**Kick-off: compact recirculating chiller for the laboratory bench**

Laboratories that run rotary evaporators still cool their glass condensers with tap water. We want a small refrigerated chiller that holds a bath of coolant and pumps it round the condenser. Volume is 400 a year, at a mid-market price.

**Needs**
- With hose fittings: at most 260 mm wide, 540 mm deep and 700 mm high. At most 30 kg dry.
- At least 2.5 L of water or water-glycol. Another 0.5 L may run back from the equipment when pumping stops.
- Remove 350 W with the bath at 0 °C, and hold any bath temperature from room down to -10 °C.
- Rooms up to 22 °C and 50% humidity. Condensation must not drip on electrical parts.
- At least 2 L/min through a condenser whose top stands up to 1 m above the bench. The glass may see 0.3 bar at most, even at bench level with the flow blocked.
- Customers have 3/8 inch hose, which may arrive from any direction.
- 115 V, 60 Hz, at most 500 W, through an IEC C14 inlet.
- Temperature is set and read by someone standing at the bench.
- Users empty it without lifting or tipping it, and clean dust from the air path monthly without tools.
- IEC 61010-1 and 61010-2-011. A 12 mm test finger must not enter any opening. If the refrigerant is flammable, the charge stays below 150 g.

**Means**
We are a laboratory equipment maker with assembly, wiring, brazing, refrigerant charging and test bays. Local suppliers offer machining, castings, plastic and rubber moulding, sheet metal, welding, tube work, coating, springs, extrusions, printed parts and circuit boards. Catalogue components are welcome.

# The design

**What the numbers ask for**

I size for 400 W at 0 °C, to leave margin over 350 W. A compressor drawing 295 W then makes the condenser reject about 695 W. Two 185 m³/h fans would warm the air by 695 / (0.103 × 1.2 × 1005) = 5.6 K at free flow, and by about 11 K at half of it.

At 2 L/min, 350 W warms glycol mix by about 3 K. The pump must lift coolant from the bath to 1 m above the bench, yet never load the glass beyond 0.3 bar. That asks for a weak centrifugal pump, not a positive-displacement one.

**Stacking it to stay narrow**

The compressor is 144 mm wide and the insulated bath 169 mm. Side by side they need 313 mm, against 260 mm allowed. In line, the condenser and fans end 138 mm behind the front; the compressor's 184 mm shell and the 321 mm bath bring that to at least 643 mm, against 540 mm.

So the bath goes on top. The heavy compressor stands low at the rear, and the pump hangs between them under a shelf. The condenser faces forward, where its dust can be reached; at the rear the user would have to turn the machine round. Air enters at the front, crosses the fins and compressor, and leaves at the sides and rear.

**A bath that cannot leak at its rim**

The bath is 127 × 279 mm inside, in 304 stainless steel. With 3 L in it and 0.22 L of coil, the level stands 92 mm over the floor. That covers the top turn by 10 mm and leaves 38 mm below the deck. The 0.5 L that runs back raises it 14 mm.

A loose tank with a gasket would be easier to replace, but spills could pass the gasket. I weld the rim to the deck all round and accept that deck and bath are replaced together. The deck's 15 mm lip hangs outside the walls, so spilled coolant runs off outside.

**Boiling the refrigerant in the bath**

A plate heat exchanger would be smaller, but it cools only while coolant is pumped. An immersed coil cools with the pump off. It is one 9.5 × 0.7 mm stainless tube with no refrigerant joint in the coolant. About 3.1 m lies in the bath, giving π × 0.0095 × 3.1 = 0.09 m². Boiling at -12 °C, it needs 400 / (0.09 × 12) = 370 W/m²K.

I choose propane, R290. The charge is about 70 g, or 135 mL as liquid. The coil is fed at its lowest turn and drawn from its highest, and its 160 mL can hold that liquid back from the compressor at a stop. A capillary of 0.9 mm bore and 1.6 m length meters the flow. Its last stretch lies along the suction line's loop, which it warms.

Propane sinks, so the mains switch sits in a front electrical bay, above every refrigerant joint. The switch is a sealed type, and I specify sealed relays for the power board too. The compressor's own start relay and overload protector sit low, so I order it with ones approved for R290. The pump's thermal protector hangs beside the coil's joints. Its maker has still to confirm that it can't ignite propane; otherwise another pump must be found.

**Condenser and moving compressor**

Forty-five aluminium fins, 44 × 262.5 mm, give 0.9 m² of surface. Ten copper hairpins are laced through them and expanded. At 25 bar the tube wall sees 2.5 × 8.1 / (2 × 0.7) = 14.5 MPa.

The compressor stands on rubber. Sleeves and washers allow 1 mm sideways and 1.5 mm upward before they stop a jolt. The suction line has a long loop, estimated at 22 MPa per millimetre of movement and still to be tested. The discharge line rises and drops in a shorter hoop, which is stiffer.

**Moving coolant without a shaft seal**

A sealed-shaft pump would eventually drip inside the cabinet. A bought magnetic-drive pump has no such seal, and the bath above keeps it flooded. Its 2 m shut-off head, added to a bath level 0.52 m above the bench, gives 2.52 × 1.08 × 0.098 = 0.27 bar at bench level with glycol.

Each hose port carries an acetal spout, bent 45°, that turns through a full circle in an O-ring. A screwed collar stops it lifting. A fixed elbow would kink hoses from the wrong side.

**Keeping the cold parts dry**

The bath has 20 mm of closed-cell foam, the pump head 12 mm and the cold lines 9 mm. Take foam at 0.04 W/mK, still air at 8 W/m²K, a bath at -10 °C and a room at 22 °C. An 18 mm hose then has a skin near 13 °C, against a dew point of 11 °C. Moving air warms the skin further. The suction line and the coil's tails run colder than the bath: at -22 °C their skins come to only 10 to 11 °C, so they need thicker foam. The line's loop has just 3 mm to spare beside the left grille, so its route has to be worked out with it.

**Cabinet and controls at 400 a year**

A moulded cabinet would need large tools for few parts. Walls and grilles are 1 mm steel, punched or laser cut, folded and powder coated. The chassis is 1.5 mm galvanised steel. Folding asks for one bend radius per thickness, apart from the walls' rolled front corners, and for holes clear of the bends.

All air openings are 9.5 mm square, so a 12 mm finger stays out. The front grille stands on two toes, hooks in above with two tabs, rests against two magnets and pulls off by hand.

Moulds are kept for small pieces whose shape earns them: bezel, spouts and keypad. The bezel tilts display and keys upward by 28° for a standing reader. The deck's lip is pressed in one stroke, which closes its round corners but needs a punch and die. Ports, stubs and drain fittings are turned.

Compressor, pump, fans, drier, probe, hoses and electrical fittings are bought.

**Building from the base up**

1. Weld bath, coil and deck; add foam and probe.
2. Lace, expand and braze the condenser.
3. Fix condenser and compressor to the base, then fit bulkhead, posts and shelf.
4. Lower the bath. Braze the last joints, leak test, evacuate and charge.
5. Fit fans, pump, ports, hoses, lagging and power board.
6. Slide walls and front panel up behind the deck's lip. Close the rear, then fit grilles, spouts and lid.

**Check against the brief**

- Size: met, 238 × 508 × 628 mm over drain cap, switch boot, bezel, inlet hood and spouts.
- Mass: estimated at no more than 27 kg dry; to be weighed.
- Coolant: met, 3 L with room for 0.5 L more. Below 2.6 L the top turn starts to uncover, so the user tops up after filling the hoses.
- 350 W at 0 °C, and any bath temperature from room down to -10 °C: to be tested. The coil's heat transfer is the uncertain figure.
- Condensation: missed until the deck is lined underneath and the suction line and coil's tails have thicker foam, then to be tested. Lagged hoses come out dry. Under 9 mm of foam the flat face of the pump head would come to 10.6 °C in still air, so it has 12 mm, for 22 − 32 × 0.125 / (0.125 + 0.3) = 12.6 °C. The bare spouts will sweat, and so will the deck near the bath, also underneath, where the bath stands only 21 mm behind the electrical bay. Closed-cell foam must line all of the deck's bare underside, because drips beside the bath would reach the walls' earth studs. By the pump head's sum 12 mm is thick enough, but the walls' nuts slide up into that space and the port nuts are turned in it, so the lining's shape has still to be worked out.
- Flow: to be tested. At 2 L/min the 6.4 mm spout bore sees only 1 m/s.
- Lift and pressure: met by the pump's rating, with 0.48 m to lift and 0.27 bar at most.
- Hoses: met, with 3/8 inch barbs that turn 360°.
- Supply: 295 W for the compressor, about 58 W for fans and 35 W for the pump make about 390 W; to be measured. The C14 inlet is met.
- Reading and setting: met by the panel, tilted 28° upward, with digits 14.2 mm high.
- Emptying: met for the bath, through a capped drain 59 mm above the bench. It needs a shallow tray or the bench edge. Missed for the pump and its hoses, where some coolant stays. To empty the hoses, and the pump down to its central inlet, the drain must branch from the suction hose's low point, which adds a joint inside the cabinet. Between its two ends that hose is all bend, with no straight length for a tee, so its route has still to be worked out. About 14 mL then stays in the pump head, below the 9 mm inlet bore of a chamber drawn as 56 × 14 mm.
- Cleaning: met, as the front grille pulls off by hand and leaves an opening 156 mm wide before the 123 mm wide fins, where the dust gathers.
- Test finger: met with grilles and lid in place. With the front grille off, foam strips alone would guard gaps 13 mm wide beside the condenser, so the casing's sides are flanged outward behind them. That leaves no gap wider than 9 mm.
- Charge: met, 70 g.
- Safety standards: missed until a high-pressure switch is fitted, then to be tested. Coolant spilt on the deck, like the deck's own sweat, can run down past the mains switch, fuse holder and mains inlet, so the switch has a splash-proof boot, glued to the wall, the fuse holder is a splash-proof type and the inlet sits under a drip hood, welded to the rear panel all along its top edge. There is no level, overflow or high-pressure switch. The user must not run the pump dry; its maker must say whether the thermal protector covers that, or a level switch must be added. A blocked condenser relies on the compressor's overload protector. That doesn't sense pressure, so a high-pressure switch approved for R290 must stop the compressor below 25 bar. Its place on the discharge line, its setting and its wiring have still to be worked out. The model doesn't yet hold this switch, the deck's lining, the drain's branch or the thicker foam on the refrigerant lines, and all four must be in it before release.
- Discharge line under jolts: to be tested.
- Price: not costed.

design.py (build123d, millimetres) builds the pieces and their assembly, and ends with product, the parts list, where each made piece names the folder of its shop programs. Its other words: bodies: what moves as one, the first standing still; joins: how the copies of a body hold; joints: a tree, each at 0 in the pose drawn; holds_by: the pair that keeps a setting, or hand, or load; loose: taken away before the rest moves; order: each copy with the way it comes from, and how far; show: about six seconds of the product at work; comes_out: pulls right out; yearly: how many are made in a year; spec: the ratings, loads, sizes and flows of such a product; harnesses: wires and cables with their ends, holds and runs, cut to length; fills: oil, gas, sand, potting or vacuum in a vessel, not drawn. Part 1 of 3:

FILE: design.py
"""Compact recirculating chiller: 3 L bath, 400 W at 0 C, 115 V."""
import math

from build123d import *


X, Y, Z = Vector(1, 0, 0), Vector(0, 1, 0), Vector(0, 0, 1)
UP = (Align.CENTER, Align.CENTER, Align.MIN)
DOWN = (Align.CENTER, Align.CENTER, Align.MAX)
SIDES = (-1, 1)

# Cabinet; its front face is y = 0
HALF_W, DEPTH, HEIGHT = 105, 480, 559
T, CHASSIS_T = 1, 1.5  # panels and chassis, each bent to an inside radius of its thickness
FOOT_H, FOOT_X, FOOT_YS = 15, 86, (22, DEPTH - 22)
CORNER_R, WALL_TOP = 11, 556
SEAM, SEAM_X, SEAM_Z = 0.5, 78, 311
PANEL_X = SEAM_X - SEAM
RETURN, SOLE, REAR_FLANGE = 19, 27, 21  # flanges at the front seams, under the base and at the rear
SIDE_Y, SIDE_W, SIDE_TOP = 260, 304, 295  # opening for a side grille
GRILLE_RIM, TAB_IN, TAB_W, TAB_H = 6.5, 11, 16, 7
FRONT_FIX, SIDE_FIX, SOLE_SCREW = 45, 110, 18  # tabs and screws of a grille: from its middle, behind its face
TOE_L, TOE_H, MAGNET_D, MAGNET_Z = 16, 7, 10, 28  # the front grille stands on two toes, against two magnets
VENT, VENT_PITCH, FRONT_VENT_Z, SIDE_VENT_Z = 9.5, 12.8, 164.5, 159
FRONT_VENTS = [".#.####.#.", "##########", ".########.", *["##########"] * 10,
               "##...#####", "#.########", "#.#....#..", "#.##.#.#.#", "##...#...#", ".#########"]
SIDE_BORDER = [".#.###############.#.", "#####################", ".###################."]
RIGHT_VENTS = [*SIDE_BORDER, *["#" * 21] * 13, *SIDE_BORDER[::-1]]
LEFT_VENTS = [*RIGHT_VENTS[:15], "##############..#####", ".############....###.", "#############....####", ".#.###########..##.#."]
REAR_VENTS = ["#" * 12] * 19
M4_CLEAR, TAP_CLEAR, TAP_PILOT = 4.5, 4.8, 3.2
CLINCH_M4, CLINCH_M6, STUD_D, STANDOFF_D, STANDOFF_L = 5.4, 8.7, 4, 4.2, 10
PANEL_PIN_Y, PANEL_PIN_Z, FRONT_BOND_Z, SILL_W = 11, 549.5, 525, 110
REAR_SCREW_X, REAR_SCREW_ZS = 93, (60, 290, 520)
FUSE_Y, FUSE_Z = 46, 436
INLET_X, INLET_Z, INLET_CUT, INLET_FIX, INLET_DEEP = -50, 330, (27.5, 20), 40, 16  # IEC 60320 C14
INLET_TABS = {"L": (7, -2), "N": (-7, -2), "PE": (0, 2)}
ROCKER_Y, ROCKER_Z, ROCKER_CUT, ROCKER_DEEP = 36, 385, (30.2, 22.2), 17  # in the electrical bay, above every refrigerant joint
ROCKER_TABS = {"1": (0, -5.5), "2": (0, 5.5), "3": (10, -5.5), "4": (10, 5.5)}
HOOD_W, HOOD_Z, HOOD_LEG, HOOD_REACH, HOOD_FALL = 70, 360, 12, 25, 5  # drip hood over the inlet
EARTH_RING_T, LOCK_WASHER_T = 0.8, 0.5

# Deck, lid and handle
DECK_LIP, DECK_PLAY, DECK_EDGE_R, DECK_REAR_R = 15, 0.6, 3, 5
TUCK = WALL_TOP - (HEIGHT - DECK_LIP) + 1  # walls and front panel rise so far to go behind the lip
DECK_SCREW_YS, DECK_SCREW_Z = (60, DEPTH - 60), 549.5  # these screws draw the walls' free tops out against the lip
LID_Y, LID_W, LID_L, LID_T = 297, 144, 94, 1.5
FILL_W, FILL_L, FILL_R, PAD_T = 120, 74, 10, 5  # filling hole and the pad that centres the lid in it
HANDLE_L, HANDLE_H, HANDLE_W, HANDLE_TIP_H, HANDLE_BOW = 108, 25, 10, 12, 3
HANDLE_X, HANDLE_FOOT, HANDLE_TAP, HANDLE_DRILL = 47, 8, 8, 10

# Chassis
BASE_Z, CHASSIS_X, CHASSIS_RIM, BASE_END = FOOT_H + T, 98, 22, 5
FLOOR_Z = BASE_Z + CHASSIS_T
SHELF_Z, BULKHEAD_Y, BULKHEAD_TOP = 407, 70, 550
UNDER_SHELF = SHELF_Z - CHASSIS_T
POST_Y, POST_W, POST_LIP = 432, 36, 12
POST_SCREW_YS, LOW_SCREW_Z, HIGH_SCREW_Z = (POST_Y - 8, POST_Y + 8), BASE_Z + 14, SHELF_Z - 14
WALL_SCREW_YS, SHELF_SCREW_X, SILL_SCREW_X, SILL_SCREW_Z = (90, POST_Y), 74, 25, 298
GROMMETS = [(-50, 308), (-10, 308), (30, 308), (80, 360)]
TIE_YS, TIE_Z = (130, 250, 370), SHELF_Z - 15

# Condenser and fans
FIN_T, FIN_PITCH, FINS = 0.15, 2.8, 45
TUBE_D, TUBE_WALL, TUBE_PITCH, TUBES = 9.5, 0.7, 25, 10
LACED_D, LACED_WALL = 9, 0.75  # a hairpin before it is expanded
ROW_PITCH = TUBE_PITCH * math.sin(math.radians(60))
ROWS = [[(41 + row * ROW_PITCH, 32.5 + (k + row / 2) * TUBE_PITCH) for k in range(TUBES)] for row in (0, 1)]
FIN_YS, FIN_ZS = (30, 74), (20, 282.5)
CASING_X, CASING_FRONT, CASING_BACK, CASING_TOP = 65, 22, 100, 285
CASING_FLANGE_X, FOOT_NOTCH = 95, (16, 17)  # the front flanges are notched round the studs of the feet
CASING_FIX_X, CASING_SCREW_Y, CASING_STUD_Y = 50, 86, 38
MOUTH_X, MOUTH_DEEP = CASING_X + 12, 6  # the hairpins' sockets stand clear of tube plate and fins, for the torch
AIR_SEAL_ZS, AIR_SEAL_W, AIR_SEAL_T = (25, 280), 18, 12
FAN_S, FAN_T, FAN_HOLES, FAN_BORE, FAN_HUB, FAN_ZS = 120, 38, 105, 115, 64, (89, 213)

# Compressor and refrigerant lines
COMP_Y, COMP_W, COMP_L, COMP_ZS = 345, 140, 180, (36, 205)
MOUNTS = [(sx * 50.8, COMP_Y + sy * 82.5) for sx in SIDES for sy in SIDES]  # 4 x 6.5 inch compressor base
MOUNT_H, MOUNT_SEAT, MOUNT_BORE, COMP_FOOT_T = 22, 14, 12, 3
SLEEVE_D, SLEEVE_WALL, SLEEVE_H = 10, 1.5, MOUNT_H + 1.5  # sleeve and washer only stop a jolt
STUB_X, STUB_Y, DISCHARGE_Z, SUCTION_Z = 68, 275, 120, 165
COMP_BOX = (0, 228, 110)  # face of the cover over the start relay and overload
LINE_D, LINE_WALL, LINE_R, LINE_X, SOCKET = 8, 0.7, TUBE_PITCH / 2, 90.5, 9
LOOP_X, LOOP_Y, LOOP_Z, LOOP_R = -88, 398, 235, 16  # the suction line's loop takes up the compressor's movement
DRIER_X, DRIER_Y, DRIER_D, DRIER_L = 72, 130, 19, 80
CLIP_T, CLIP_REACH = 1.2, 17
DRIER_Z = FLOOR_Z + CLIP_T + DRIER_D / 2
CAP_D, CAP_WALL = 2.2, 0.65
HANK_X, HANK_YS, HANK_R, HANK_TURNS, HANK_PITCH, HANK_PAD = 40, (184, 230), 12, 4, 2.3, (100, 30, 15)
RISER_X, RISER_Y = -62, 305  # the capillary rises here, and meets the suction line there
STRAP_W, STRAP_T = 3.6, 1.2  # cable ties
LAG, PUMP_LAG = 9, 12  # the pump head's flat face needs more

# Bath
BATH_W, BATH_L, BATH_R, BATH_Y, BATH_FLOOR_T, FOAM = 127, 279, 20, 233, 1.5, 20
BATH_Z, BATH_TOP = SHELF_Z + FOAM, HEIGHT - T  # its rim is welded to the deck all round
BATH_REAR = BATH_Y + BATH_L / 2 + T
COIL_X, COIL_YS, COIL_TOP, COIL_PITCH, COIL_R = 46, (115, 351), 505, 12, 20
COIL_IN, COIL_OUT, TAIL_Z = (-20, COIL_YS[1]), (-20, 300), 330  # fed at the lowest turn and drawn from the highest, the coil keeps its liquid
SUCTION_AT, DRAIN_AT, PROBE_AT, RETURN_Z = (42, 140), (-42, 170), (0, 135), 455
HOSE, DRAIN_HOSE = 12, 8  # bores of the hoses
HOSE_WALL, HOSE_R = {HOSE: 3, DRAIN_HOSE: 2}, {HOSE: 40, DRAIN_HOSE: 30}
HOSE_D = HOSE + 2 * HOSE_WALL[HOSE]
TAIL_L, STUB_NECK, BOSS_D, BOSS_L, PROBE_SEAL_T = 20, 23, 19, 23, 1.5
PROBE_L = 45  # its tip stays wet as long as any turn of the coil does
G14, G14_PITCH, G14_CORE, G14_DEPTH = 13.157, 1.337, 11.8, 14  # G1/4, ISO 228
PUMP_AT = Vector(SUCTION_AT[0], 205, 343)  # middle of the pump head's face
PUMP_INLET, PUMP_OUTLET = Vector(0, -5, 0), Vector(-40, 15, 22)  # roots of its hose tails
PUMP_HOLES = [(s * 42, y) for s in SIDES for y in (75, 115)]

# Ports and drain
PORT_X, PORT_Y, FLANGE_D, PORT_FLANGE = 46, 407, 24, 3
SHANK_D, SHANK_L, NOSE_D, NOSE_L, FINE = 16, 12, 18, 10, 1  # M16 x 1 and M18 x 1
SHANK_FLAT, SHANK_PLAY = 7, 0.15  # a flat on each shank and its hole keeps the fitting from turning
WASHER_BORE, WASHER_T, SQUEEZE = 16.2, 1.5, 0.3  # rubber washers
PORT_Z = HEIGHT + WASHER_T - SQUEEZE
NOSE_TOP = PORT_FLANGE + NOSE_L
GLAND_D, GLAND_H, STEM_L, STEM_PLAY = 13.2, 2.6, 8, 0.3  # squeezes a metric 10 x 2 O-ring by 20%
COLLAR_D, COLLAR_TOP_D, COLLAR_H, COLLAR_DISH = 23, 21, 18, (16, 2)
COLLAR_RELIEF = (NOSE_D + 0.4, 2.5 * FINE)  # passes over the run-out of the nose's thread
SPOUT_D, SPOUT_RISE, SPOUT_ARM, SPOUT_ANGLE = 10, 30, 30, 45
SPOUT_R = 8  # a tight bend, so that two straight cores meet in it
SPOUT_HOSE, COLLAR_HOLE = 9.5, 10.8  # barbs for a 3/8 inch hose; the collar passes over them
SPOUT_BORE, SPOUT_DRAFT, SPOUT_RING_D, SPOUT_RING_T = 6.4, 0.5, 16.4, 3
DRAIN_Y, DRAIN_Z, DRAIN_FLANGE = 203, 59, 5
DRAIN_CAP_D, DRAIN_CAP_L = 22, 12
DRAIN_CAP_DEEP, DISC_D, DISC_T, DISC_PLAY, DRAIN_WASHER_T = 9.5, 16.6, 2, 0.3, 1.2
R18, R18_PITCH, R18_CORE, R18_DEPTH = 9.728, 0.907, 8.8, 10  # R1/8 in Rp1/8, ISO 7
ELBOW_S, ELBOW_THREAD, ELBOW_REACH = {DRAIN_HOSE: 11, HOSE: 14}, {DRAIN_HOSE: 8, HOSE: 11}, {DRAIN_HOSE: 6.6, HOSE: 8.4}
ELBOW_GAP, ELBOW_TAIL = 2, 18

# Controller; u runs across the sloping face and v up it
BEZEL_W, BEZEL_H, BEZEL_T, BEZEL_Z, BEZEL_WALL = 139, 91, 2.5, 467.3, 2
BEZEL_CUT = (130.2, 83.5)
STIRRUP_X, STIRRUP_V, STIRRUP_W = 67.5, 57.5, 20
FACE_W, FACE_L, SLOPE = 124, 68.5, 28
FACE = Plane((0, -1, 428.5), X, (0, -math.cos(math.radians(SLOPE)), math.sin(math.radians(SLOPE))))
KEY_D, KEY_PROUD, KEY_PLAY, FILM_T = 11, 1, 0.25, 0.25
KEYS = [(u, 13.5) for u in (-12, 6.5, 25, 46)]
ARROWS = [(46, 32.5), (46, 51.5)]
LAMPS = [(u, 27.5) for u, _ in KEYS[:3]] + [(-25.5, v) for v in (42.5, 51.5, 60.5)]
DISPLAY_AT, DISPLAY = (5, 51.5), (50.3, 19, 8)
BOARD_T, BOARD_GAP, SWITCH_H = 1.6, 7, 5
BOSSES = [(-27, 13), (32.5, 34), (-56, 62.5), (56, 62.5)]
KEY_BOARD, KEY_BOARD_V = (122, 65), 35.5
POWER_BOARD, POWER_Z = (130, 80), 385
POWER_HOLES = [(-59, 34), (59, 34), (-59, -12), (59, -12), (18, -36)]
TERMINAL_US = (-50, -22, 2, 34)  # mains, compressor, fans, pump


def at(point, axis=Z, x_dir=None):
    """The place of a piece whose own z axis points along axis."""
    return Plane(origin=point, x_dir=x_dir, z_dir=axis).location


def spiral(corners, z, pitch, count):
    """Corner points of an oblong coil that climbs along its long sides."""
    return [(*corners[k % 4], z + k // 2 * pitch / 2) for k in range(count)]


# Centre lines of tubes and hoses, corner to corner
(LIQUID_Y, LIQUID_Z), (HOT_Y, HOT_Z) = ROWS[0][0], ROWS[1][0]
HAIRPIN_LEG, BEND_LEG = MOUTH_X + CASING_X + 5, 2 * MOUTH_DEEP
EVAPORATOR = [(*COIL_OUT, TAIL_Z), (*COIL_OUT, COIL_TOP),
              *spiral([(-COIL_X, COIL_YS[0]), (COIL_X, COIL_YS[0]), (COIL_X, COIL_YS[1]), (-COIL_X, COIL_YS[1])], COIL_TOP, -COIL_PITCH, 19),
              (*COIL_IN, COIL_TOP - 4.5 * COIL_PITCH), (*COIL_IN, TAIL_Z)]
DISCHARGE = [(STUB_X - SOCKET, STUB_Y, DISCHARGE_Z), (LINE_X, STUB_Y, DISCHARGE_Z), (LINE_X, STUB_Y, 190), (LINE_X, 200, 190),
             (LINE_X, 200, HOT_Z), (LINE_X, HOT_Y, HOT_Z), (MOUTH_X - MOUTH_DEEP, HOT_Y, HOT_Z)]
LIQUID = [(MOUTH_X - MOUTH_DEEP, LIQUID_Y, LIQUID_Z), (LINE_X, LIQUID_Y, LIQUID_Z), (LINE_X, 75, LIQUID_Z), (DRIER_X, 115, DRIER_Z), (DRIER_X, DRIER_Y + SOCKET, DRIER_Z)]
LOOP = [(LOOP_X, LOOP_Y), (COIL_OUT[0], LOOP_Y)]
SUCTION = [(SOCKET - STUB_X, STUB_Y, SUCTION_Z), (LOOP_X, STUB_Y, SUCTION_Z), *[(*p, LOOP_Z) for p in ((LOOP_X, STUB_Y), *LOOP, COIL_OUT)], (*COIL_OUT, TAIL_Z + SOCKET)]
HANK_TOP, ON_LOOP = DRIER_Z + HANK_TURNS * HANK_PITCH, LOOP_Z + (LINE_D + CAP_D) / 2
HANK = [(s * HANK_X, HANK_YS[row], DRIER_Z + (turn + up) * HANK_PITCH) for turn in range(HANK_TURNS) for s, row, up in ((-1, 1, 0), (-1, 0, 1), (1, 0, 1), (1, 1, 1))]
EXCHANGER = [*[(*p, ON_LOOP) for p in ((RISER_X, HANK_YS[1]), (LOOP_X, RISER_Y), *LOOP, COIL_IN)], (*COIL_IN, TAIL_Z + SOCKET + 5)]
CAPILLARY = [(DRIER_X, DRIER_Y + DRIER_L - SOCKET, DRIER_Z), (DRIER_X, HANK_YS[1], DRIER_Z), *HANK, (RISER_X, HANK_YS[1], HANK_TOP), *EXCHANGER]
CAP_RADII = [HANK_R] * (len(HANK) + 2) + [LOOP_R] * (len(EXCHANGER) - 1)
SPOUT_WAY = Z.rotate(Axis.X, -SPOUT_ANGLE)
SPOUT_TIP = SPOUT_WAY * SPOUT_ARM
PORT_TAIL_Z, ELBOW_X = PORT_Z - SHANK_L, -HALF_W + SHANK_L + ELBOW_GAP + ELBOW_REACH[DRAIN_HOSE]
RETURN_AT, RETURN_WAY, DELIVERY = Vector(0, PORT_Y, RETURN_Z), (X + Z).normalized(), PUMP_AT + PUMP_OUTLET
HOSES = {
    "Suction hose": (HOSE, [(*SUCTION_AT, BATH_Z - STUB_NECK), (*SUCTION_AT, PUMP_AT.Z), PUMP_AT + PUMP_INLET]),
    "Delivery hose": (HOSE, [DELIVERY, DELIVERY - X * 66, (-PORT_X, PORT_Y, DELIVERY.Z), (-PORT_X, PORT_Y, PORT_TAIL_Z)]),
    "Return hose": (HOSE, [(PORT_X, PORT_Y, PORT_TAIL_Z), (PORT_X, PORT_Y, RETURN_Z + PORT_X), RETURN_AT + RETURN_WAY * ELBOW_S[HOSE] / 2]),
    "Drain hose": (DRAIN_HOSE, [(*DRAIN_AT, BATH_Z - STUB_NECK), (*DRAIN_AT, 260), (ELBOW_X, 185, 147), (ELBOW_X, 305, 128), (ELBOW_X, 410, DRAIN_Z), (ELBOW_X, DRAIN_Y + ELBOW_S[DRAIN_HOSE] / 2, DRAIN_Z)]),
}


# ---- Features that many pieces share

def folded(points, way, length, t=T, radius=None):
    """Sheet bent at each corner of a line through its middle, and run out along way."""
    plane = Plane(points[0], z_dir=way)
    with BuildPart() as sheet:
        with BuildSketch(plane):
            with BuildLine():
                FilletPolyline(*[plane.to_local_coords(Vector(p)) for p in points], radius=radius or 1.5 * t)
            trace(line_width=t)
        extrude(amount=length, dir=way)
    return sheet.part


def pierce(places, d, reach=3):
    """Round holes through the sheet at each place."""
    with Locations(*places):
        Cylinder(d / 2, 2 * reach, mode=Mode.SUBTRACT)


def shank_hole():
    """The hole for a port or the drain; its flat lies toward +y."""
    with BuildPart() as hole:
        Cylinder(SHANK_D / 2 + SHANK_PLAY, 6)
        split(bisect_by=Plane.XZ.offset(-SHANK_FLAT - SHANK_PLAY))
    return hole.part


def turned(outline):
    """A body of revolution about z from (radius, z) corners."""
    with BuildPart() as body:
        with BuildSketch(Plane.XZ):
            Polygon(*outline, align=None)
        revolve(axis=Axis.Z)
    return body.part


def ring(outside, bore, height):
    with BuildPart() as body:
        Cylinder(outside / 2, height, align=UP)
        Hole(bore / 2)
    return body.part


def tube(points, d, wall, radius):
    """A tube bent to one radius at each corner of its centre line."""
    with BuildPart() as pipe:
        with BuildLine() as path:
            FilletPolyline(*points, radius=radius)
        with BuildSketch(Plane(points[0], z_dir=Vector(points[1]) - Vector(points[0]))):
            Circle(d / 2)
            Circle(d / 2 - wall, mode=Mode.SUBTRACT)
        sweep(path=path.line)
    return pipe.part


def u_tube(d, wall, leg):
    """Open ends on z = 0 at x = 0 and one tube pitch; the bend lies toward +z."""
    with BuildPart() as pipe:
        with BuildLine(Plane.XZ) as path:
            Line((0, 0), (0, leg))
            CenterArc((TUBE_PITCH / 2, leg), TUBE_PITCH / 2, 180, -180)
            Line((TUBE_PITCH, leg), (TUBE_PITCH, 0))
        with BuildSketch():
            Circle(d / 2)
            Circle(d / 2 - wall, mode=Mode.SUBTRACT)
        sweep(path=path.line)
    return pipe.part


def barbs(hose, root):
    """Outline of a hose tail that hangs from z = root, down to its tip."""
    r, tip = hose / 2, root - TAIL_L
    teeth = [p for z in (tip + 10, tip + 5) for p in ((r, z + 1), (r + 0.5, z), (r, z - 3))]
    return [(r, root), *teeth, (r - 0.4, tip)]


def vents(rows, z):
    """Middles of the square vents, as (across, up)."""
    return [((c - (len(row) - 1) / 2) * VENT_PITCH, z - (r - (len(rows) - 1) / 2) * VENT_PITCH)
            for r, row in enumerate(rows) for c, mark in enumerate(row) if mark == "#"]


# ---- Places of fasteners and fittings; z points to the side that a screw or nut comes from, and to the tip of a stud

TAPPERS = {
    "casing": [at((s * CASING_FIX_X, CASING_SCREW_Y, BASE_Z), -Z) for s in SIDES],
    "post foot": [at((s * CHASSIS_X, y, LOW_SCREW_Z), s * X) for s in SIDES for y in POST_SCREW_YS],
    "post head": [at((s * CHASSIS_X, y, HIGH_SCREW_Z), s * X) for s in SIDES for y in POST_SCREW_YS],
    "shelf": [at((s * SHELF_SCREW_X, BULKHEAD_Y, HIGH_SCREW_Z), -Y) for s in SIDES],
    "walls": [at((s * (HALF_W - SOLE_SCREW), y, FOOT_H), -Z) for s in SIDES for y in WALL_SCREW_YS],
    "sill": [at((s * SILL_SCREW_X, RETURN - T, SILL_SCREW_Z), -Y) for s in SIDES],
    "rear": [at((s * SHELF_SCREW_X, DEPTH, HIGH_SCREW_Z), Y) for s in SIDES],
}
GRILLE_BOLTS = [at((s * (HALF_W - SOLE_SCREW), SIDE_Y + e * SIDE_FIX, FOOT_H), -Z) for s in SIDES for e in SIDES]  # a spanner reaches them from the side
DRIER_CLIP = Pos(DRIER_X, DRIER_Y + DRIER_L / 2, FLOOR_Z)
HANK_TIES = [Pos(0, y, BASE_Z) for y in HANK_YS]
PANEL_SCREWS = {
    "drier": [DRIER_CLIP * Pos(-CLIP_REACH, 0, 2 * CLIP_T)],
    "deck": [at((s * (HALF_W + DECK_PLAY + T), y, DECK_SCREW_Z), s * X) for s in SIDES for y in DECK_SCREW_YS],
    "rear": [at((s * REAR_SCREW_X, DEPTH, z), Y) for s in SIDES for z in REAR_SCREW_ZS],
}
FAN_FIXES = [(sx * FAN_HOLES / 2, z + sz * FAN_HOLES / 2) for z in FAN_ZS for sx in SIDES for sz in SIDES]
CLINCH_NUTS = {
    **{wall: [*[at((s * (HALF_W - T), y, DECK_SCREW_Z), -s * X) for y in DECK_SCREW_YS],
              *[at((s * REAR_SCREW_X, DEPTH - 2 * T, z), -Y) for z in REAR_SCREW_ZS]] for wall, s in zip(("Left wall-1", "Right wall-1"), SIDES)},
    "Condenser casing-1": [at((x, CASING_BACK - CHASSIS_T, z), -Y) for x, z in FAN_FIXES],
    "Base-1": [*[p * at((0, 0, -T - CHASSIS_T), -Z) for p in GRILLE_BOLTS], DRIER_CLIP * at((-CLIP_REACH, 0, -CHASSIS_T), -Z)],
}
STUDS = {
    **{wall: [at((s * (SEAM_X + T), PANEL_PIN_Y, PANEL_PIN_Z), -s * X)] for wall, s in zip(("Left wall-1", "Right wall-1"), SIDES)},
    "Condenser casing-1": [at((s * CASING_FIX_X, CASING_STUD_Y, CASING_TOP - CHASSIS_T)) for s in SIDES],
    "Shelf-1": [at((PUMP_AT.X + x, PUMP_AT.Y + y, SHELF_Z), -Z) for x, y in PUMP_HOLES],
}
NUTS = {"bulkhead": [p * Pos(0, 0, 2 * CHASSIS_T) for p in STUDS["Condenser casing-1"]],
        "pump": [p * Pos(0, 0, CHASSIS_T + 2) for p in STUDS["Shelf-1"]]}
FEET = [Pos(s * FOOT_X, y, FOOT_H) for s in SIDES for y in FOOT_YS]
MOUNT_PLACES = [Pos(x, y, FLOOR_Z) for x, y in MOUNTS]
PORTS = [Pos(s * PORT_X, PORT_Y, PORT_Z) for s in SIDES]  # outlet on the left, return on the right
SPOUTS = [p * Pos(0, 0, NOSE_TOP + SPOUT_RISE) for p in PORTS]
DRAIN = at((-HALF_W, DRAIN_Y, DRAIN_Z), -X, Y)
FUSE = at((-HALF_W, FUSE_Y, FUSE_Z), -X, Y)
SWITCH = at((HALF_W, ROCKER_Y, ROCKER_Z), X, Z)
INLET = at((INLET_X, DEPTH, INLET_Z), Y, -X)
INLET_SCREWS = [INLET * Pos(s * INLET_FIX / 2, 0, 3) for s in SIDES]
EARTHS = {  # the first stud takes the supply's earth alone; the others take the bonding leads
    "Shelf-1": [*[at((*p, SHELF_Z), -Z) for p in ((-15, 435), (-65, 205), (45, 425), (76, 170))], at((-15, 460, UNDER_SHELF))],
    "Bulkhead-1": [at((20, BULKHEAD_Y + CHASSIS_T, FRONT_BOND_Z), -Y)],
    "Left wall-1": [at((TAB_IN - HALF_W, 215, SIDE_TOP))], "Right wall-1": [at((HALF_W - TAB_IN, 400, SIDE_TOP))],
    "Front panel-1": [at((PANEL_X, PANEL_PIN_Y, FRONT_BOND_Z), -X)], "Rear panel-1": [at((0, DEPTH, INLET_Z), -Y)],
}
DECK_STUD = at((-15, 450, HEIGHT - T), -Z)  # welded on, so that it leaves no mark
EARTH_SEATS = {**{sheet: [p * Pos(0, 0, CHASSIS_T if sheet in ("Shelf-1", "Bulkhead-1") else T) for p in places] for sheet, places in EARTHS.items()},
               "Deck-1": [DECK_STUD * Pos(0, 0, 1)]}
FANS = [at((0, CASING_BACK + FAN_T, z), -Y, -Z) for z in FAN_ZS]
KEY_PLACE = FACE.location * Pos(0, 0, -BEZEL_WALL - BOARD_GAP)  # front of the display board
POWER_PLACE = at((0, BULKHEAD_Y + CHASSIS_T - STANDOFF_L, POWER_Z), -Y, X)
STANDOFFS = [POWER_PLACE * Pos(u, v, -STANDOFF_L) for u, v in POWER_HOLES]
LID = Pos(0, LID_Y, HEIGHT)
RETURN_BOSS = at((0, BATH_REAR, RETURN_Z), -Y)


# ---- Cabinet

def make_wall(side, name):
    x, back, sole, lintel = side * (HALF_W - T / 2), DEPTH - 1.5 * T, FOOT_H + T / 2, SIDE_TOP + T / 2
    seam, near, far = side * (SEAM_X + T / 2), SIDE_Y - SIDE_W / 2, SIDE_Y + SIDE_W / 2
    plan = [(seam, RETURN), (seam, T / 2), (x, T / 2), (x, back), (side * (HALF_W - REAR_FLANGE), back)]
    with BuildPart() as wall:
        add(folded([(*p, FOOT_H) for p in plan], Z, WALL_TOP - FOOT_H, radius=[1.5 * T, CORNER_R - T / 2, 1.5 * T]))
        with Locations((x, SIDE_Y, 0)):  # opening for the grille
            Box(2 * T, SIDE_W, SIDE_TOP + 3 * T, align=UP, mode=Mode.SUBTRACT)
        add(folded([(x, near + T, lintel + 5), (x, near + T, lintel), (side * (HALF_W - RETURN), near + T, lintel)], Y, SIDE_W - 2 * T))
        with Locations(*[(side * (HALF_W - TAB_IN), SIDE_Y + s * SIDE_FIX, lintel) for s in SIDES]):  # slots for its tabs
            Box(T + 0.6, TAB_W + 1, 2 * T, mode=Mode.SUBTRACT)
        for start, end in ((CORNER_R + 3, near), (far, DEPTH - 9)):  # flanges under the base, with their reliefs
            with Locations((x, (start + end) / 2, FOOT_H)):
                Box(2 * T, end - start + 2 * T, 6 * T, mode=Mode.SUBTRACT)
            add(folded([(x, start, sole + 5), (x, start, sole), (side * (HALF_W - SOLE), start, sole)], Y, end - start))
        with Locations((seam, RETURN, FOOT_H)):  # the front return clears the base
            Box(2 * T, 2 * (RETURN - 7), 2 * (CHASSIS_RIM + TUCK + 3), mode=Mode.SUBTRACT)
        pierce(CLINCH_NUTS[name], CLINCH_M4)
        pierce(TAPPERS["walls"], TAP_CLEAR)
        pierce(FEET, 6.6)
        pierce(STUDS[name] + EARTHS[name], STUD_D)
        if side < 0:
            pierce([FUSE], 12.3)
            with Locations(FUSE * Pos(0, 6.2)):  # a flat keeps the fuse holder from turning
                Box(8, 2, T, align=DOWN)
        else:
            with Locations(SWITCH):
                Box(*ROCKER_CUT, 4 * T, mode=Mode.SUBTRACT)
    return wall.part


def make_left_wall():
    return make_wall(-1, "Left wall-1")


def make_right_wall():
    return make_wall(1, "Right wall-1")


def make_grille(width, top, fix, holes, sole):
    """A shallow pan with its face on y = 0 and two tabs that hook in above."""
    half, y, low, high = width / 2 - SEAM, T / 2, FOOT_H + T / 2, top - SEAM - T / 2
    with BuildPart() as grille:
        add(folded([(2 * T - half, *p) for p in ((sole, low), (y, low), (y, high), (GRILLE_RIM, high))], X, 2 * half - 4 * T))
        add(folded([(s * (half - y), d, FLOOR_Z) for s, d in ((-1, GRILLE_RIM), (-1, y), (1, y), (1, GRILLE_RIM))], Z, high - 1.5 * T - FLOOR_Z))
        for x in (-fix - TAB_W / 2, fix - TAB_W / 2):
            add(folded([(x, GRILLE_RIM, high), (x, TAB_IN, high), (x, TAB_IN, high + TAB_H)], X, TAB_W))
        with Locations(*[(u, y, z) for u, z in holes]):
            Box(VENT, 2 * T, VENT, mode=Mode.SUBTRACT)
    return grille.part


def make_front_grille():
    """To clean the fins, its lower edge is pulled off the magnets; it then drops out of its slots."""
    with BuildPart() as grille:
        add(make_grille(2 * SEAM_X, SEAM_Z, FRONT_FIX, vents(FRONT_VENTS, FRONT_VENT_Z), GRILLE_RIM))
        with Locations(*[(s * (PANEL_X - T / 2), (GRILLE_RIM + TOE_L) / 2, FLOOR_Z) for s in SIDES]):
            Box(T, TOE_L - GRILLE_RIM, TOE_H, align=UP)
    return grille.part


def side_grille(rows):
    with BuildPart() as grille:
        add(make_grille(SIDE_W, SIDE_TOP, SIDE_FIX, vents(rows, SIDE_VENT_Z), SOLE))
        pierce([(s * SIDE_FIX, SOLE_SCREW, FOOT_H) for s in SIDES], TAP_CLEAR)
    return grille.part


def make_left_grille():
    with BuildPart() as grille:
        add(side_grille(LEFT_VENTS))
        with Locations(at((SIDE_Y - DRAIN_Y, 0, DRAIN_Z), -Y, -X)):
            add(shank_hole(), mode=Mode.SUBTRACT)
    return grille.part


def make_right_grille():
    return side_grille(RIGHT_VENTS)


def make_front_panel():
    """It slides up behind the deck's lip on to two studs; two screws behind the grille hold its sill."""
    half, y, low = PANEL_X, T / 2, SEAM_Z + T / 2
    with BuildPart() as panel:
        add(folded([(s * (half - y), d, SEAM_Z + 2 * T) for s, d in ((-1, RETURN), (-1, y), (1, y), (1, RETURN))], Z, WALL_TOP - SEAM_Z - 2 * T))
        add(folded([(2 * T - half, *p) for p in ((y, low + 5), (y, low), (RETURN - 3 * T, low))], X, 2 * half - 4 * T))
        add(folded([(-SILL_W / 2, *p) for p in ((TAB_IN, low), (RETURN - y, low), (RETURN - y, SILL_SCREW_Z - 8))], X, SILL_W))
        with Locations((0, 0, BEZEL_Z)):
            Box(BEZEL_CUT[0], 4 * T, BEZEL_CUT[1], mode=Mode.SUBTRACT)
        with Locations(*[(s * FRONT_FIX, TAB_IN, low) for s in SIDES]):  # slots for the grille's tabs
            Box(TAB_W + 1, T + 0.6, 2 * T, mode=Mode.SUBTRACT)
        with BuildSketch(Plane((0, PANEL_PIN_Y, WALL_TOP), Z, X)):  # forks for the studs
            SlotCenterToCenter(2 * (WALL_TOP - PANEL_PIN_Z + 1), M4_CLEAR)
        extrude(amount=SEAM_X, both=True, mode=Mode.SUBTRACT)
        pierce(TAPPERS["sill"], TAP_CLEAR)
        pierce(EARTHS["Front panel-1"], STUD_D)
    return panel.part


def make_rear_panel():
    with BuildPart() as panel:
        with Locations((0, DEPTH - T / 2, FOOT_H)):
            Box(2 * HALF_W - 4 * T, T, HEIGHT - DECK_LIP - SEAM - FOOT_H, align=UP)
        with Locations(*[(u, DEPTH, z) for u, z in vents(REAR_VENTS, FRONT_VENT_Z)]):
            Box(VENT, 4 * T, VENT, mode=Mode.SUBTRACT)
        with Locations(INLET):
            Box(*INLET_CUT, 4 * T, mode=Mode.SUBTRACT)
        pierce(PANEL_SCREWS["rear"] + TAPPERS["rear"], TAP_CLEAR)
        pierce(INLET_SCREWS, 3.4, 5)
        pierce(EARTHS["Rear panel-1"], STUD_D)
    return panel.part


def make_inlet_hood():
    """Welded to the rear panel along its top edge, before painting; its roof falls outward."""
    y = DEPTH + T / 2
    section = [(y, HOOD_Z + HOOD_LEG), (y, HOOD_Z), (DEPTH + HOOD_REACH, HOOD_Z - HOOD_FALL)]
    return folded([(INLET_X - HOOD_W / 2, *p) for p in section], X, HOOD_W)


def deck_form(inset, height):
    """The deck's outside as a solid, or with inset = T its inside."""
    grow = DECK_PLAY + T - inset
    with BuildPart() as form:
        with Locations((0, DEPTH / 2, HEIGHT - inset)):
            Box(2 * (HALF_W + grow), DEPTH + 2 * grow, height, align=DOWN)
        fillet(form.edges().filter_by(Axis.Z).group_by(Axis.Y)[0], CORNER_R + grow)
        fillet(form.edges().filter_by(Axis.Z).group_by(Axis.Y)[-1], DECK_REAR_R - inset)
        fillet(form.edges().group_by(Axis.Z)[-1], DECK_EDGE_R - inset)
    return form.part


def make_deck():
    with BuildPart() as deck:
        add(deck_form(0, DECK_LIP))
        add(deck_form(T, DECK_LIP), mode=Mode.SUBTRACT)
        with BuildSketch(Plane(LID)):
            RectangleRounded(FILL_W, FILL_L, FILL_R)
        extrude(amount=-T, mode=Mode.SUBTRACT)
        with Locations(*PORTS):
            add(shank_hole(), mode=Mode.SUBTRACT)
        pierce(PANEL_SCREWS["deck"], M4_CLEAR)
    return deck.part


def lid_plate(width, length, radius, thickness):
    with BuildPart() as plate:
        with BuildSketch():
            RectangleRounded(width, length, radius)
            with GridLocations(2 * HANDLE_X, 0, 2, 1):
                Circle(M4_CLEAR / 2, mode=Mode.SUBTRACT)
        extrude(amount=thickness)
    return plate.part


def make_lid():
    return lid_plate(LID_W, LID_L, 3, LID_T)


def make_lid_pad():
    return lid_plate(FILL_W - 1, FILL_L - 1, FILL_R, PAD_T)


def make_handle():
    """Drawn lying on its side, with its feet on y = 0."""
    inner, outer, tip = HANDLE_X - HANDLE_FOOT / 2, HANDLE_X + HANDLE_FOOT / 2, HANDLE_L / 2
    with BuildPart() as handle:
        with BuildSketch() as outline:
            with BuildLine():
                ThreePointArc((-tip, HANDLE_TIP_H), (0, HANDLE_H), (tip, HANDLE_TIP_H))
                ThreePointArc((-inner, HANDLE_TIP_H + 1), (0, HANDLE_H - HANDLE_BOW), (inner, HANDLE_TIP_H + 1))
                for s in SIDES:
                    Polyline((s * tip, HANDLE_TIP_H), (s * outer, 0), (s * inner, 0), (s * inner, HANDLE_TIP_H + 1))
            make_face()
            fillet(outline.vertices().group_by(Axis.Y)[-1], 14)
        extrude(amount=HANDLE_W)
        with Locations(*[at((s * HANDLE_X, 0, HANDLE_W / 2), Y) for s in SIDES]):  # tapped M4
            Cylinder(2, HANDLE_TAP, align=UP, mode=Mode.SUBTRACT)
            Cylinder(1.65, HANDLE_DRILL, align=UP, mode=Mode.SUBTRACT)
    return handle.part


# ---- Chassis

def tray(z, rim, front, back, end_half):
    """Chassis sheet with its outer face at z and four rims, up or down by the sign of rim."""
    m = CHASSIS_T / 2
    mid, x, bend = z + math.copysign(m, rim), CHASSIS_X - m, 2 * CHASSIS_T + 1
    with BuildPart() as pan:
        add(folded([(a, front + bend, b) for a, b in ((-x, z + rim), (-x, mid), (x, mid), (x, z + rim))], Y, back - front - 2 * bend, CHASSIS_T))
        add(folded([(-end_half, *p) for p in ((front + m, z + rim), (front + m, mid), (back - m, mid), (back - m, z + rim))], X, 2 * end_half, CHASSIS_T))
    return pan.part


def make_base():
    with BuildPart() as base:
        add(tray(BASE_Z, CHASSIS_RIM, BASE_END, DEPTH - BASE_END, SEAM_X - 6))
        pierce(FEET + MOUNT_PLACES, CLINCH_M6)
        pierce(CLINCH_NUTS["Base-1"], CLINCH_M4)
        pierce(TAPPERS["walls"], TAP_PILOT)
        with Locations(*HANK_TIES), GridLocations(0, CAP_D + STRAP_T + 1, 1, 2):
            Box(STRAP_W + 1, STRAP_T + 1, 4 * CHASSIS_T, mode=Mode.SUBTRACT)
        pierce(TAPPERS["casing"] + TAPPERS["post foot"], TAP_CLEAR)
    return base.part


def make_shelf():
    with BuildPart() as shelf:
        add(tray(SHELF_Z, -CHASSIS_RIM, BULKHEAD_Y + CHASSIS_T, DEPTH - T, HALF_W - REAR_FLANGE - 1))
        pierce([(*p, SHELF_Z) for p in (SUCTION_AT, DRAIN_AT, PROBE_AT, COIL_IN, COIL_OUT)], 22)
        pierce([(-PORT_X, PORT_Y, SHELF_Z)], HOSE_D + 2 * LAG)
        pierce(STUDS["Shelf-1"] + EARTHS["Shelf-1"], STUD_D)
        pierce(TAPPERS["shelf"] + TAPPERS["rear"], TAP_PILOT)
        pierce(TAPPERS["post head"] + [at((-CHASSIS_X, y, TIE_Z), X) for y in TIE_YS], TAP_CLEAR)
    return shelf.part


def make_post():
    x, y = CHASSIS_X - 1.5 * CHASSIS_T, (POST_W - CHASSIS_T) / 2
    with BuildPart() as post:
        add(folded([(*p, BASE_Z + 4) for p in ((x - POST_LIP, -y), (x, -y), (x, y), (x - POST_LIP, y))], Z, SHELF_Z - BASE_Z - 8, CHASSIS_T))
        pierce([at((x, v - POST_Y, z), X) for v in POST_SCREW_YS for z in (LOW_SCREW_Z, HIGH_SCREW_Z)], TAP_PILOT)
    return post.part


def make_bulkhead():
    """Back and floor of the electrical bay; it stands on the condenser and carries the shelf."""
    m = CHASSIS_T / 2
    section = [(BULKHEAD_Y + m, CASING_TOP + 10), (BULKHEAD_Y + m, CASING_TOP + m), (RETURN + m, CASING_TOP + m), (RETURN + m, SILL_SCREW_Z + 8)]
    with BuildPart() as bulkhead:
        add(folded([(3 - SEAM_X, *p) for p in section], X, 2 * SEAM_X - 6, CHASSIS_T))
        with Locations((0, BULKHEAD_Y + m, BULKHEAD_TOP)):
            Box(2 * HALF_W - 6, CHASSIS_T, BULKHEAD_TOP - CASING_TOP - 4, align=DOWN)
        pierce([at((x, BULKHEAD_Y, z), Y) for x, z in GROMMETS], 20)
        pierce(STANDOFFS, STANDOFF_D)
        pierce(EARTHS["Bulkhead-1"], STUD_D)
        pierce(TAPPERS["shelf"] + NUTS["bulkhead"], TAP_CLEAR)
        pierce(TAPPERS["sill"], TAP_PILOT)
    return bulkhead.part


# ---- Refrigerant circuit: 0.9 m2 of fins, 1.6 m of 0.9 mm capillary for 1.7 g/s of R290, 0.09 m2 of coil

def make_condenser_casing():
    """Tube plates, air duct and fan plate in one box; its front flanges keep fingers out of the gaps beside it."""
    m = CHASSIS_T / 2
    x, y, low, high, lip = CASING_X - m, CASING_BACK - m, FLOOR_Z + m, CASING_TOP - m, FIN_YS[0] - 2
    bend = 2 * CHASSIS_T + 1
    with BuildPart() as casing:
        plan = [(-CASING_FLANGE_X, CASING_FRONT + m), (-x, CASING_FRONT + m), (-x, y), (x, y), (x, CASING_FRONT + m), (CASING_FLANGE_X, CASING_FRONT + m)]
        add(folded([(*p, FLOOR_Z + bend) for p in plan], Z, CASING_TOP - FLOOR_Z - 2 * bend, CHASSIS_T))
        with Locations(*[(s * CASING_FLANGE_X, CASING_FRONT + m, FLOOR_Z) for s in SIDES]):
            Box(2 * FOOT_NOTCH[0], 2 * CHASSIS_T, 2 * FOOT_NOTCH[1], mode=Mode.SUBTRACT)
        add(folded([(bend - CASING_X, *p) for p in ((lip, low), (y, low), (y, high), (lip, high))], X, 2 * (CASING_X - bend), CHASSIS_T))
        pierce([at((s * x, *p), X) for s in SIDES for row in ROWS for p in row], TUBE_D)
        pierce([at((0, y, z), Y) for z in FAN_ZS], FAN_BORE)
        pierce(CLINCH_NUTS["Condenser casing-1"], CLINCH_M4)
        pierce(STUDS["Condenser casing-1"], STUD_D)
        pierce(TAPPERS["casing"], TAP_PILOT, 4)
    return casing.part


def make_fin_pack():
    with BuildPart() as pack:
        with Locations(*[(sum(FIN_YS) / 2, sum(FIN_ZS) / 2, k * FIN_PITCH) for k in range(FINS)]):
            Box(FIN_YS[1] - FIN_YS[0], FIN_ZS[1] - FIN_ZS[0], FIN_T, align=UP)
        with Locations(*ROWS[0], *ROWS[1]):
            Cylinder(TUBE_D / 2 + FIN_T, (FINS - 1) * FIN_PITCH + FIN_T / 2, align=UP)
            Cylinder(TUBE_D / 2, FINS * FIN_PITCH, align=UP, mode=Mode.SUBTRACT)
    return pack.part


def make_air_seal():
    """Closes the gap beside the condenser, so that warm air can't return to its inlet."""
    with BuildPart() as seal:
        Box(AIR_SEAL_W, AIR_SEAL_ZS[1] - AIR_SEAL_ZS[0], AIR_SEAL_T, align=UP)
    return seal.part


def make_hairpin():
    """It is laced with 0.5 of play; a mandrel then expands its legs into the fins and tube plates."""
    r, small, end = TUBE_D / 2, LACED_D / 2, HAIRPIN_LEG - 1
    with BuildPart() as hairpin:
        with Locations((0, 0, end)):
            add(u_tube(LACED_D, LACED_WALL, HAIRPIN_LEG - end))
        with Locations((0, 0), (TUBE_PITCH, 0)):
            add(turned([(r - TUBE_WALL, 0), (r, 0), (r, end - 2), (small, end), (small - LACED_WALL, end), (r - TUBE_WALL, end - 2)]))
    return hairpin.part


def make_return_bend():
    return u_tube(LINE_D, LINE_WALL, BEND_LEG)


def make_discharge_line():
    return tube(DISCHARGE, LINE_D, LINE_WALL, LINE_R)


def make_liquid_line():
    return tube(LIQUID, LINE_D, LINE_WALL, LINE_R)


def make_suction_line():
    return tube(SUCTION, LINE_D, LINE_WALL, LOOP_R)


def make_capillary():
    """A close-wound hank on the base; it then lies along the suction line, which it warms."""
    return tube(CAPILLARY, CAP_D, CAP_WALL, CAP_RADII)


def make_hank_pad():
    with BuildPart() as pad:
        Box(*HANK_PAD, align=UP)
    return pad.part


def make_hank_tie():
    """A cable tie round the turns and a bridge of the base."""
    height = HANK_TOP + CAP_D / 2 - BASE_Z
    with BuildPart() as tie:
        with BuildSketch(Plane((0, 0, height / 2), Y, X)):
            RectangleRounded(CAP_D + 2 * STRAP_T, height + 2 * STRAP_T, STRAP_T)
            Rectangle(CAP_D, height, mode=Mode.SUBTRACT)
        extrude(amount=STRAP_W / 2, both=True)
        with Locations((0, 0, height)):
            Box(6.2, 6.4, 4.6, align=UP)
    return tie.part


def make_evaporator():
    return tube(EVAPORATOR, TUBE_D, TUBE_WALL, COIL_R)


def make_reducer():
    """Takes the capillary into the evaporator's inlet."""
    bore = CAP_D / 2 + 0.05
    return turned([(bore, -3), (TUBE_D / 2, -3), (TUBE_D / 2, 0), (LINE_D / 2, 0), (LINE_D / 2, SOCKET - 0.5), (LINE_D / 2 - 0.5, SOCKET), (bore, SOCKET)])


def make_drier():
    mouth, tail = LINE_D / 2 + 0.05, CAP_D / 2 + 0.05
    return turned([(mouth, 0), (mouth + 0.7, 0), (mouth + 0.7, 10), (DRIER_D / 2, 18), (DRIER_D / 2, DRIER_L - 20), (tail + 0.9, DRIER_L - 8), (tail + 0.9, DRIER_L),
                   (tail, DRIER_L), (tail, DRIER_L - 8), (8.7, DRIER_L - 20), (8.7, 18), (mouth, 10)])


def make_drier_clip():
    with BuildPart() as clip:
        with BuildSketch(Plane.XZ):
            Rectangle(CLIP_REACH + 6, 2 * CLIP_T, align=(Align.MAX, Align.MIN))
            with Locations((0, DRIER_Z - FLOOR_Z)):
                Circle(DRIER_D / 2 + CLIP_T)
                Circle(DRIER_D / 2, mode=Mode.SUBTRACT)
        extrude(amount=6, both=True)
        pierce([(-CLIP_REACH, 0)], M4_CLEAR)
    return clip.part


def make_compressor():
    stubs = [at((s * STUB_X, STUB_Y, z), s * X) for s, z in zip(SIDES, (SUCTION_Z, DISCHARGE_Z))]
    with BuildPart() as compressor:
        with BuildSketch(Plane((0, COMP_Y, COMP_ZS[0]))):
            SlotOverall(COMP_L, COMP_W, rotation=90)
        extrude(amount=COMP_ZS[1] - COMP_ZS[0])
        fillet(compressor.edges().filter_by(Plane.XY), 40)
        with BuildSketch(Plane((0, COMP_Y, 140))):  # welded girth seam
            SlotOverall(COMP_L + 4, COMP_W + 4, rotation=90)
        extrude(amount=6)
        with BuildSketch(Plane.XY.offset(FLOOR_Z + MOUNT_SEAT)):  # feet
            with Locations(*[(0, y) for _, y in MOUNTS[:2]]):
                SlotCenterToCenter(2 * MOUNTS[-1][0], 26)
        extrude(amount=COMP_FOOT_T)
        with Locations((0, COMP_Y, FLOOR_Z + MOUNT_SEAT)):
            Box(50, COMP_L - 25, 16, align=UP)
        pierce([p * Pos(0, 0, MOUNT_SEAT) for p in MOUNT_PLACES], 16, 4)
        with Locations(at(COMP_BOX, Y, X)):
            Box(56, 50, 35, align=UP)
        with Locations(*stubs):
            Cylinder(LINE_D / 2 + 0.8, 32, align=DOWN)
            Cylinder(LINE_D / 2 + 0.05, 32, align=DOWN, mode=Mode.SUBTRACT)
        with Locations(at((25, COMP_Y + COMP_L / 2 + 25, SUCTION_Z), Y)):  # charging tube, pinched and brazed shut
            Cylinder(3.2, 40, align=DOWN)
    return compressor.part


def make_compressor_mount():
    top = MOUNT_SEAT + COMP_FOOT_T
    return turned([(MOUNT_BORE / 2, 0), (12, 0), (12, MOUNT_SEAT), (8, MOUNT_SEAT), (8, top), (9.5, top), (8, MOUNT_H), (MOUNT_BORE / 2, MOUNT_H)])


def make_mount_sleeve():
    return ring(SLEEVE_D, SLEEVE_D - 2 * SLEEVE_WALL, SLEEVE_H)


def make_fan_frame():
    with BuildPart() as frame:
        with BuildSketch(Plane.XY, Plane.XY.offset(FAN_T - 5)):
            RectangleRounded(FAN_S, FAN_S, 6.3)
            with GridLocations(FAN_HOLES, FAN_HOLES, 2, 2):
                Circle(2.15, mode=Mode.SUBTRACT)
        extrude(amount=5)
        Cylinder(FAN_S / 2 - 0.2, FAN_T, align=UP)
        Hole(FAN_BORE / 2)
        Cylinder(FAN_HUB / 2, 5, align=UP)
        with PolarLocations((FAN_BORE + FAN_HUB) / 4, 3, -90):  # struts
            Box((FAN_BORE - FAN_HUB) / 2 + 2, 4.8, 5, align=UP)
    return frame.part


def make_fan_rotor():
    with BuildPart() as blade:
        for r, lean, chord in ((FAN_HUB / 2 - 4, 48, 34), (FAN_BORE / 2, 30, 52)):
            with BuildSketch(Plane((r, 0, 21.5), Y, X)):
                Rectangle(chord, 1.5, rotation=lean)
        loft()
        Cylinder(FAN_BORE / 2 - 1.5, FAN_T, align=UP, mode=Mode.INTERSECT)
    with BuildPart() as rotor:
        with Locations((0, 0, 5.4)):
            Cylinder(FAN_HUB / 2, FAN_T - 6, align=UP)
        with PolarLocations(0, 5):
            add(blade.part)
    return rotor.part


# ---- Bath and coolant circuit

def bath_band(inside, outside, z):
    """A band round the bath from z up to the deck, between two distances from its wetted wall."""
    with BuildPart() as band:
        with BuildSketch(Plane((0, BATH_Y, z))):
            RectangleRounded(BATH_W + 2 * outside, BATH_L + 2 * outside, BATH_R + outside)
            RectangleRounded(BATH_W + 2 * inside, BATH_L + 2 * inside, BATH_R + inside, mode=Mode.SUBTRACT)
        extrude(amount=BATH_TOP - z)
    return band.part


def bath_slab(outside, z, thickness, wider):
    """A floor with holes for the coil's tails, and for the spigots or (wider) the necks of the stubs."""
    holes = [(SUCTION_AT, HOSE + wider), (DRAIN_AT, DRAIN_HOSE + wider), (PROBE_AT, BOSS_D - 2 + wider), (COIL_IN, TUBE_D), (COIL_OUT, TUBE_D)]
    with BuildPart() as slab:
        with BuildSketch(Plane.XY.offset(z)):
            with Locations((0, BATH_Y)):
                RectangleRounded(BATH_W + 2 * outside, BATH_L + 2 * outside, BATH_R + outside)
            for place, d in holes:
                with Locations(place):
                    Circle(max(d, 0.7 * thickness) / 2 + 0.1, mode=Mode.SUBTRACT)
        extrude(amount=thickness)
    return slab.part


def make_bath_wall():
    with BuildPart() as wall:
        add(bath_band(0, T, BATH_Z + BATH_FLOOR_T))
        with Locations((0, BATH_Y - BATH_L / 2, BATH_Z)):  # welded seam
            Box(0.1, 4 * T, HEIGHT - BATH_Z, align=UP, mode=Mode.SUBTRACT)
        pierce([RETURN_BOSS], BOSS_D - 1.8)
    return wall.part


def make_bath_floor():
    return bath_slab(T + 2, BATH_Z, BATH_FLOOR_T, 0)


def make_jacket(end):
    with BuildPart() as jacket:
        add(bath_band(T, T + FOAM, BATH_Z))
        split(bisect_by=Plane((0, BATH_Y, 0), X, end * Y))
        pierce([RETURN_BOSS], BOSS_D + 0.2, 2 * FOAM)
    return jacket.part


def make_front_jacket():
    return make_jacket(-1)


def make_rear_jacket():
    return make_jacket(1)


def make_foam_floor():
    return bath_slab(T + FOAM, SHELF_Z, FOAM, 2)


def stub_outline(hose):
    """From the spigot that is welded into the bath to the tip of the hose tail."""
    r = hose / 2
    return [(r, BATH_FLOOR_T), (r, 0), (r + 1, 0), (r + 1, -STUB_NECK), *barbs(hose, -STUB_NECK)]


def make_stub(hose):
    return turned([(hose / 2 - 1.5, BATH_FLOOR_T), *stub_outline(hose), (hose / 2 - 1.5, -STUB_NECK - TAIL_L)])


def make_bath_stub():
    return make_stub(HOSE)


def make_drain_stub():
    return make_stub(DRAIN_HOSE)


def make_probe_boss():
    with BuildPart() as boss:
        Cylinder(BOSS_D / 2, BOSS_L, align=DOWN)
        Cylinder(BOSS_D / 2 - 1, BATH_FLOOR_T, align=UP)
        Hole(G14_CORE / 2)
        with Locations((0, 0, -BOSS_L)):
            Cylinder(G14 / 2, G14_DEPTH, align=UP, mode=Mode.SUBTRACT)
    return boss.part


def make_probe():
    with BuildPart() as probe:
        Cylinder(3, PROBE_L, align=DOWN)
        Cylinder(G14 / 2, 12, align=DOWN)
        with BuildSketch():
            RegularPolygon(8.5, 6, major_radius=False)
        extrude(amount=6.8)
        Cylinder(3.7, 45, align=UP)
    return probe.part


def hose_tail(hose, neck):
    return turned([(0, neck), (hose / 2, neck), *barbs(hose, 0)[1:], (0, -TAIL_L)])


def pump_barrel():
    """Head, magnet housing and motor, along y."""
    return at((0, 0, 0), Y) * turned([(0, 0), (30, 0), (35, 5), (35, 30), (28, 30), (28, 45), (35, 45), (35, 145), (28, 150), (0, 150)])


def make_pump():
    """It hangs by its foot under the shelf; the outlet leaves at the top of the casing, so air clears."""
    ports = [at(PUMP_INLET, Y), at(PUMP_OUTLET, X)]
    foot = UNDER_SHELF - PUMP_AT.Z
    with BuildPart() as pump:
        add(pump_barrel())
        with Locations((0, 95, foot)):
            Box(98, 60, 2, align=DOWN)
            Box(36, 60, foot - 25, align=DOWN)
        pierce([(x, y, foot) for x, y in PUMP_HOLES], M4_CLEAR)
        with Locations(*ports):
            add(hose_tail(HOSE, 20))
        for port, depth in zip(ports, (15, 40)):
            with Locations(port * Pos(0, 0, depth)):
                Cylinder(HOSE / 2 - 1.5, depth + TAIL_L, align=DOWN, mode=Mode.SUBTRACT)
        with Locations(at((0, PUMP_OUTLET.Y, 0), Y)):  # impeller chamber
            Cylinder(28, 14, mode=Mode.SUBTRACT)
    return pump.part

def make_hose(name):
    bore, points = HOSES[name]
    return tube(points, bore + 2 * HOSE_WALL[bore], HOSE_WALL[bore], HOSE_R[bore])


def make_hose_clip(hose):
    """An ear clip, drawn pinched into its hose."""
    r = hose / 2 + 0.85 * HOSE_WALL[hose]
    with BuildPart() as clip:
        Cylinder(r + 0.6, 6)
        with Locations((r + 1, 0)):
            Box(3, 4, 6)
        Hole(r)
    return clip.part


def clip_places(name):
    p = [Vector(q) for q in HOSES[name][1]]
    return [at(end, nearby - end) * Pos(0, 0, 5.5) for end, nearby in ((p[0], p[1]), (p[-1], p[-2]))]


# ---- Lagging

def make_lagging():
    """Wound round the suction line and the capillary on it, from the compressor to the shelf."""
    with BuildPart() as lagging:
        add(tube([(-STUB_X, STUB_Y, SUCTION_Z), *SUCTION[1:-1], (*COIL_OUT, UNDER_SHELF)], LINE_D + 2 * LAG, LAG, LOOP_R))
        with BuildLine() as path:
            FilletPolyline(*EXCHANGER, radius=LOOP_R)
        with BuildSketch(Plane(EXCHANGER[-1])):
            Circle(CAP_D / 2 + 0.3)
        sweep(path=path.line, mode=Mode.SUBTRACT)
    return lagging.part
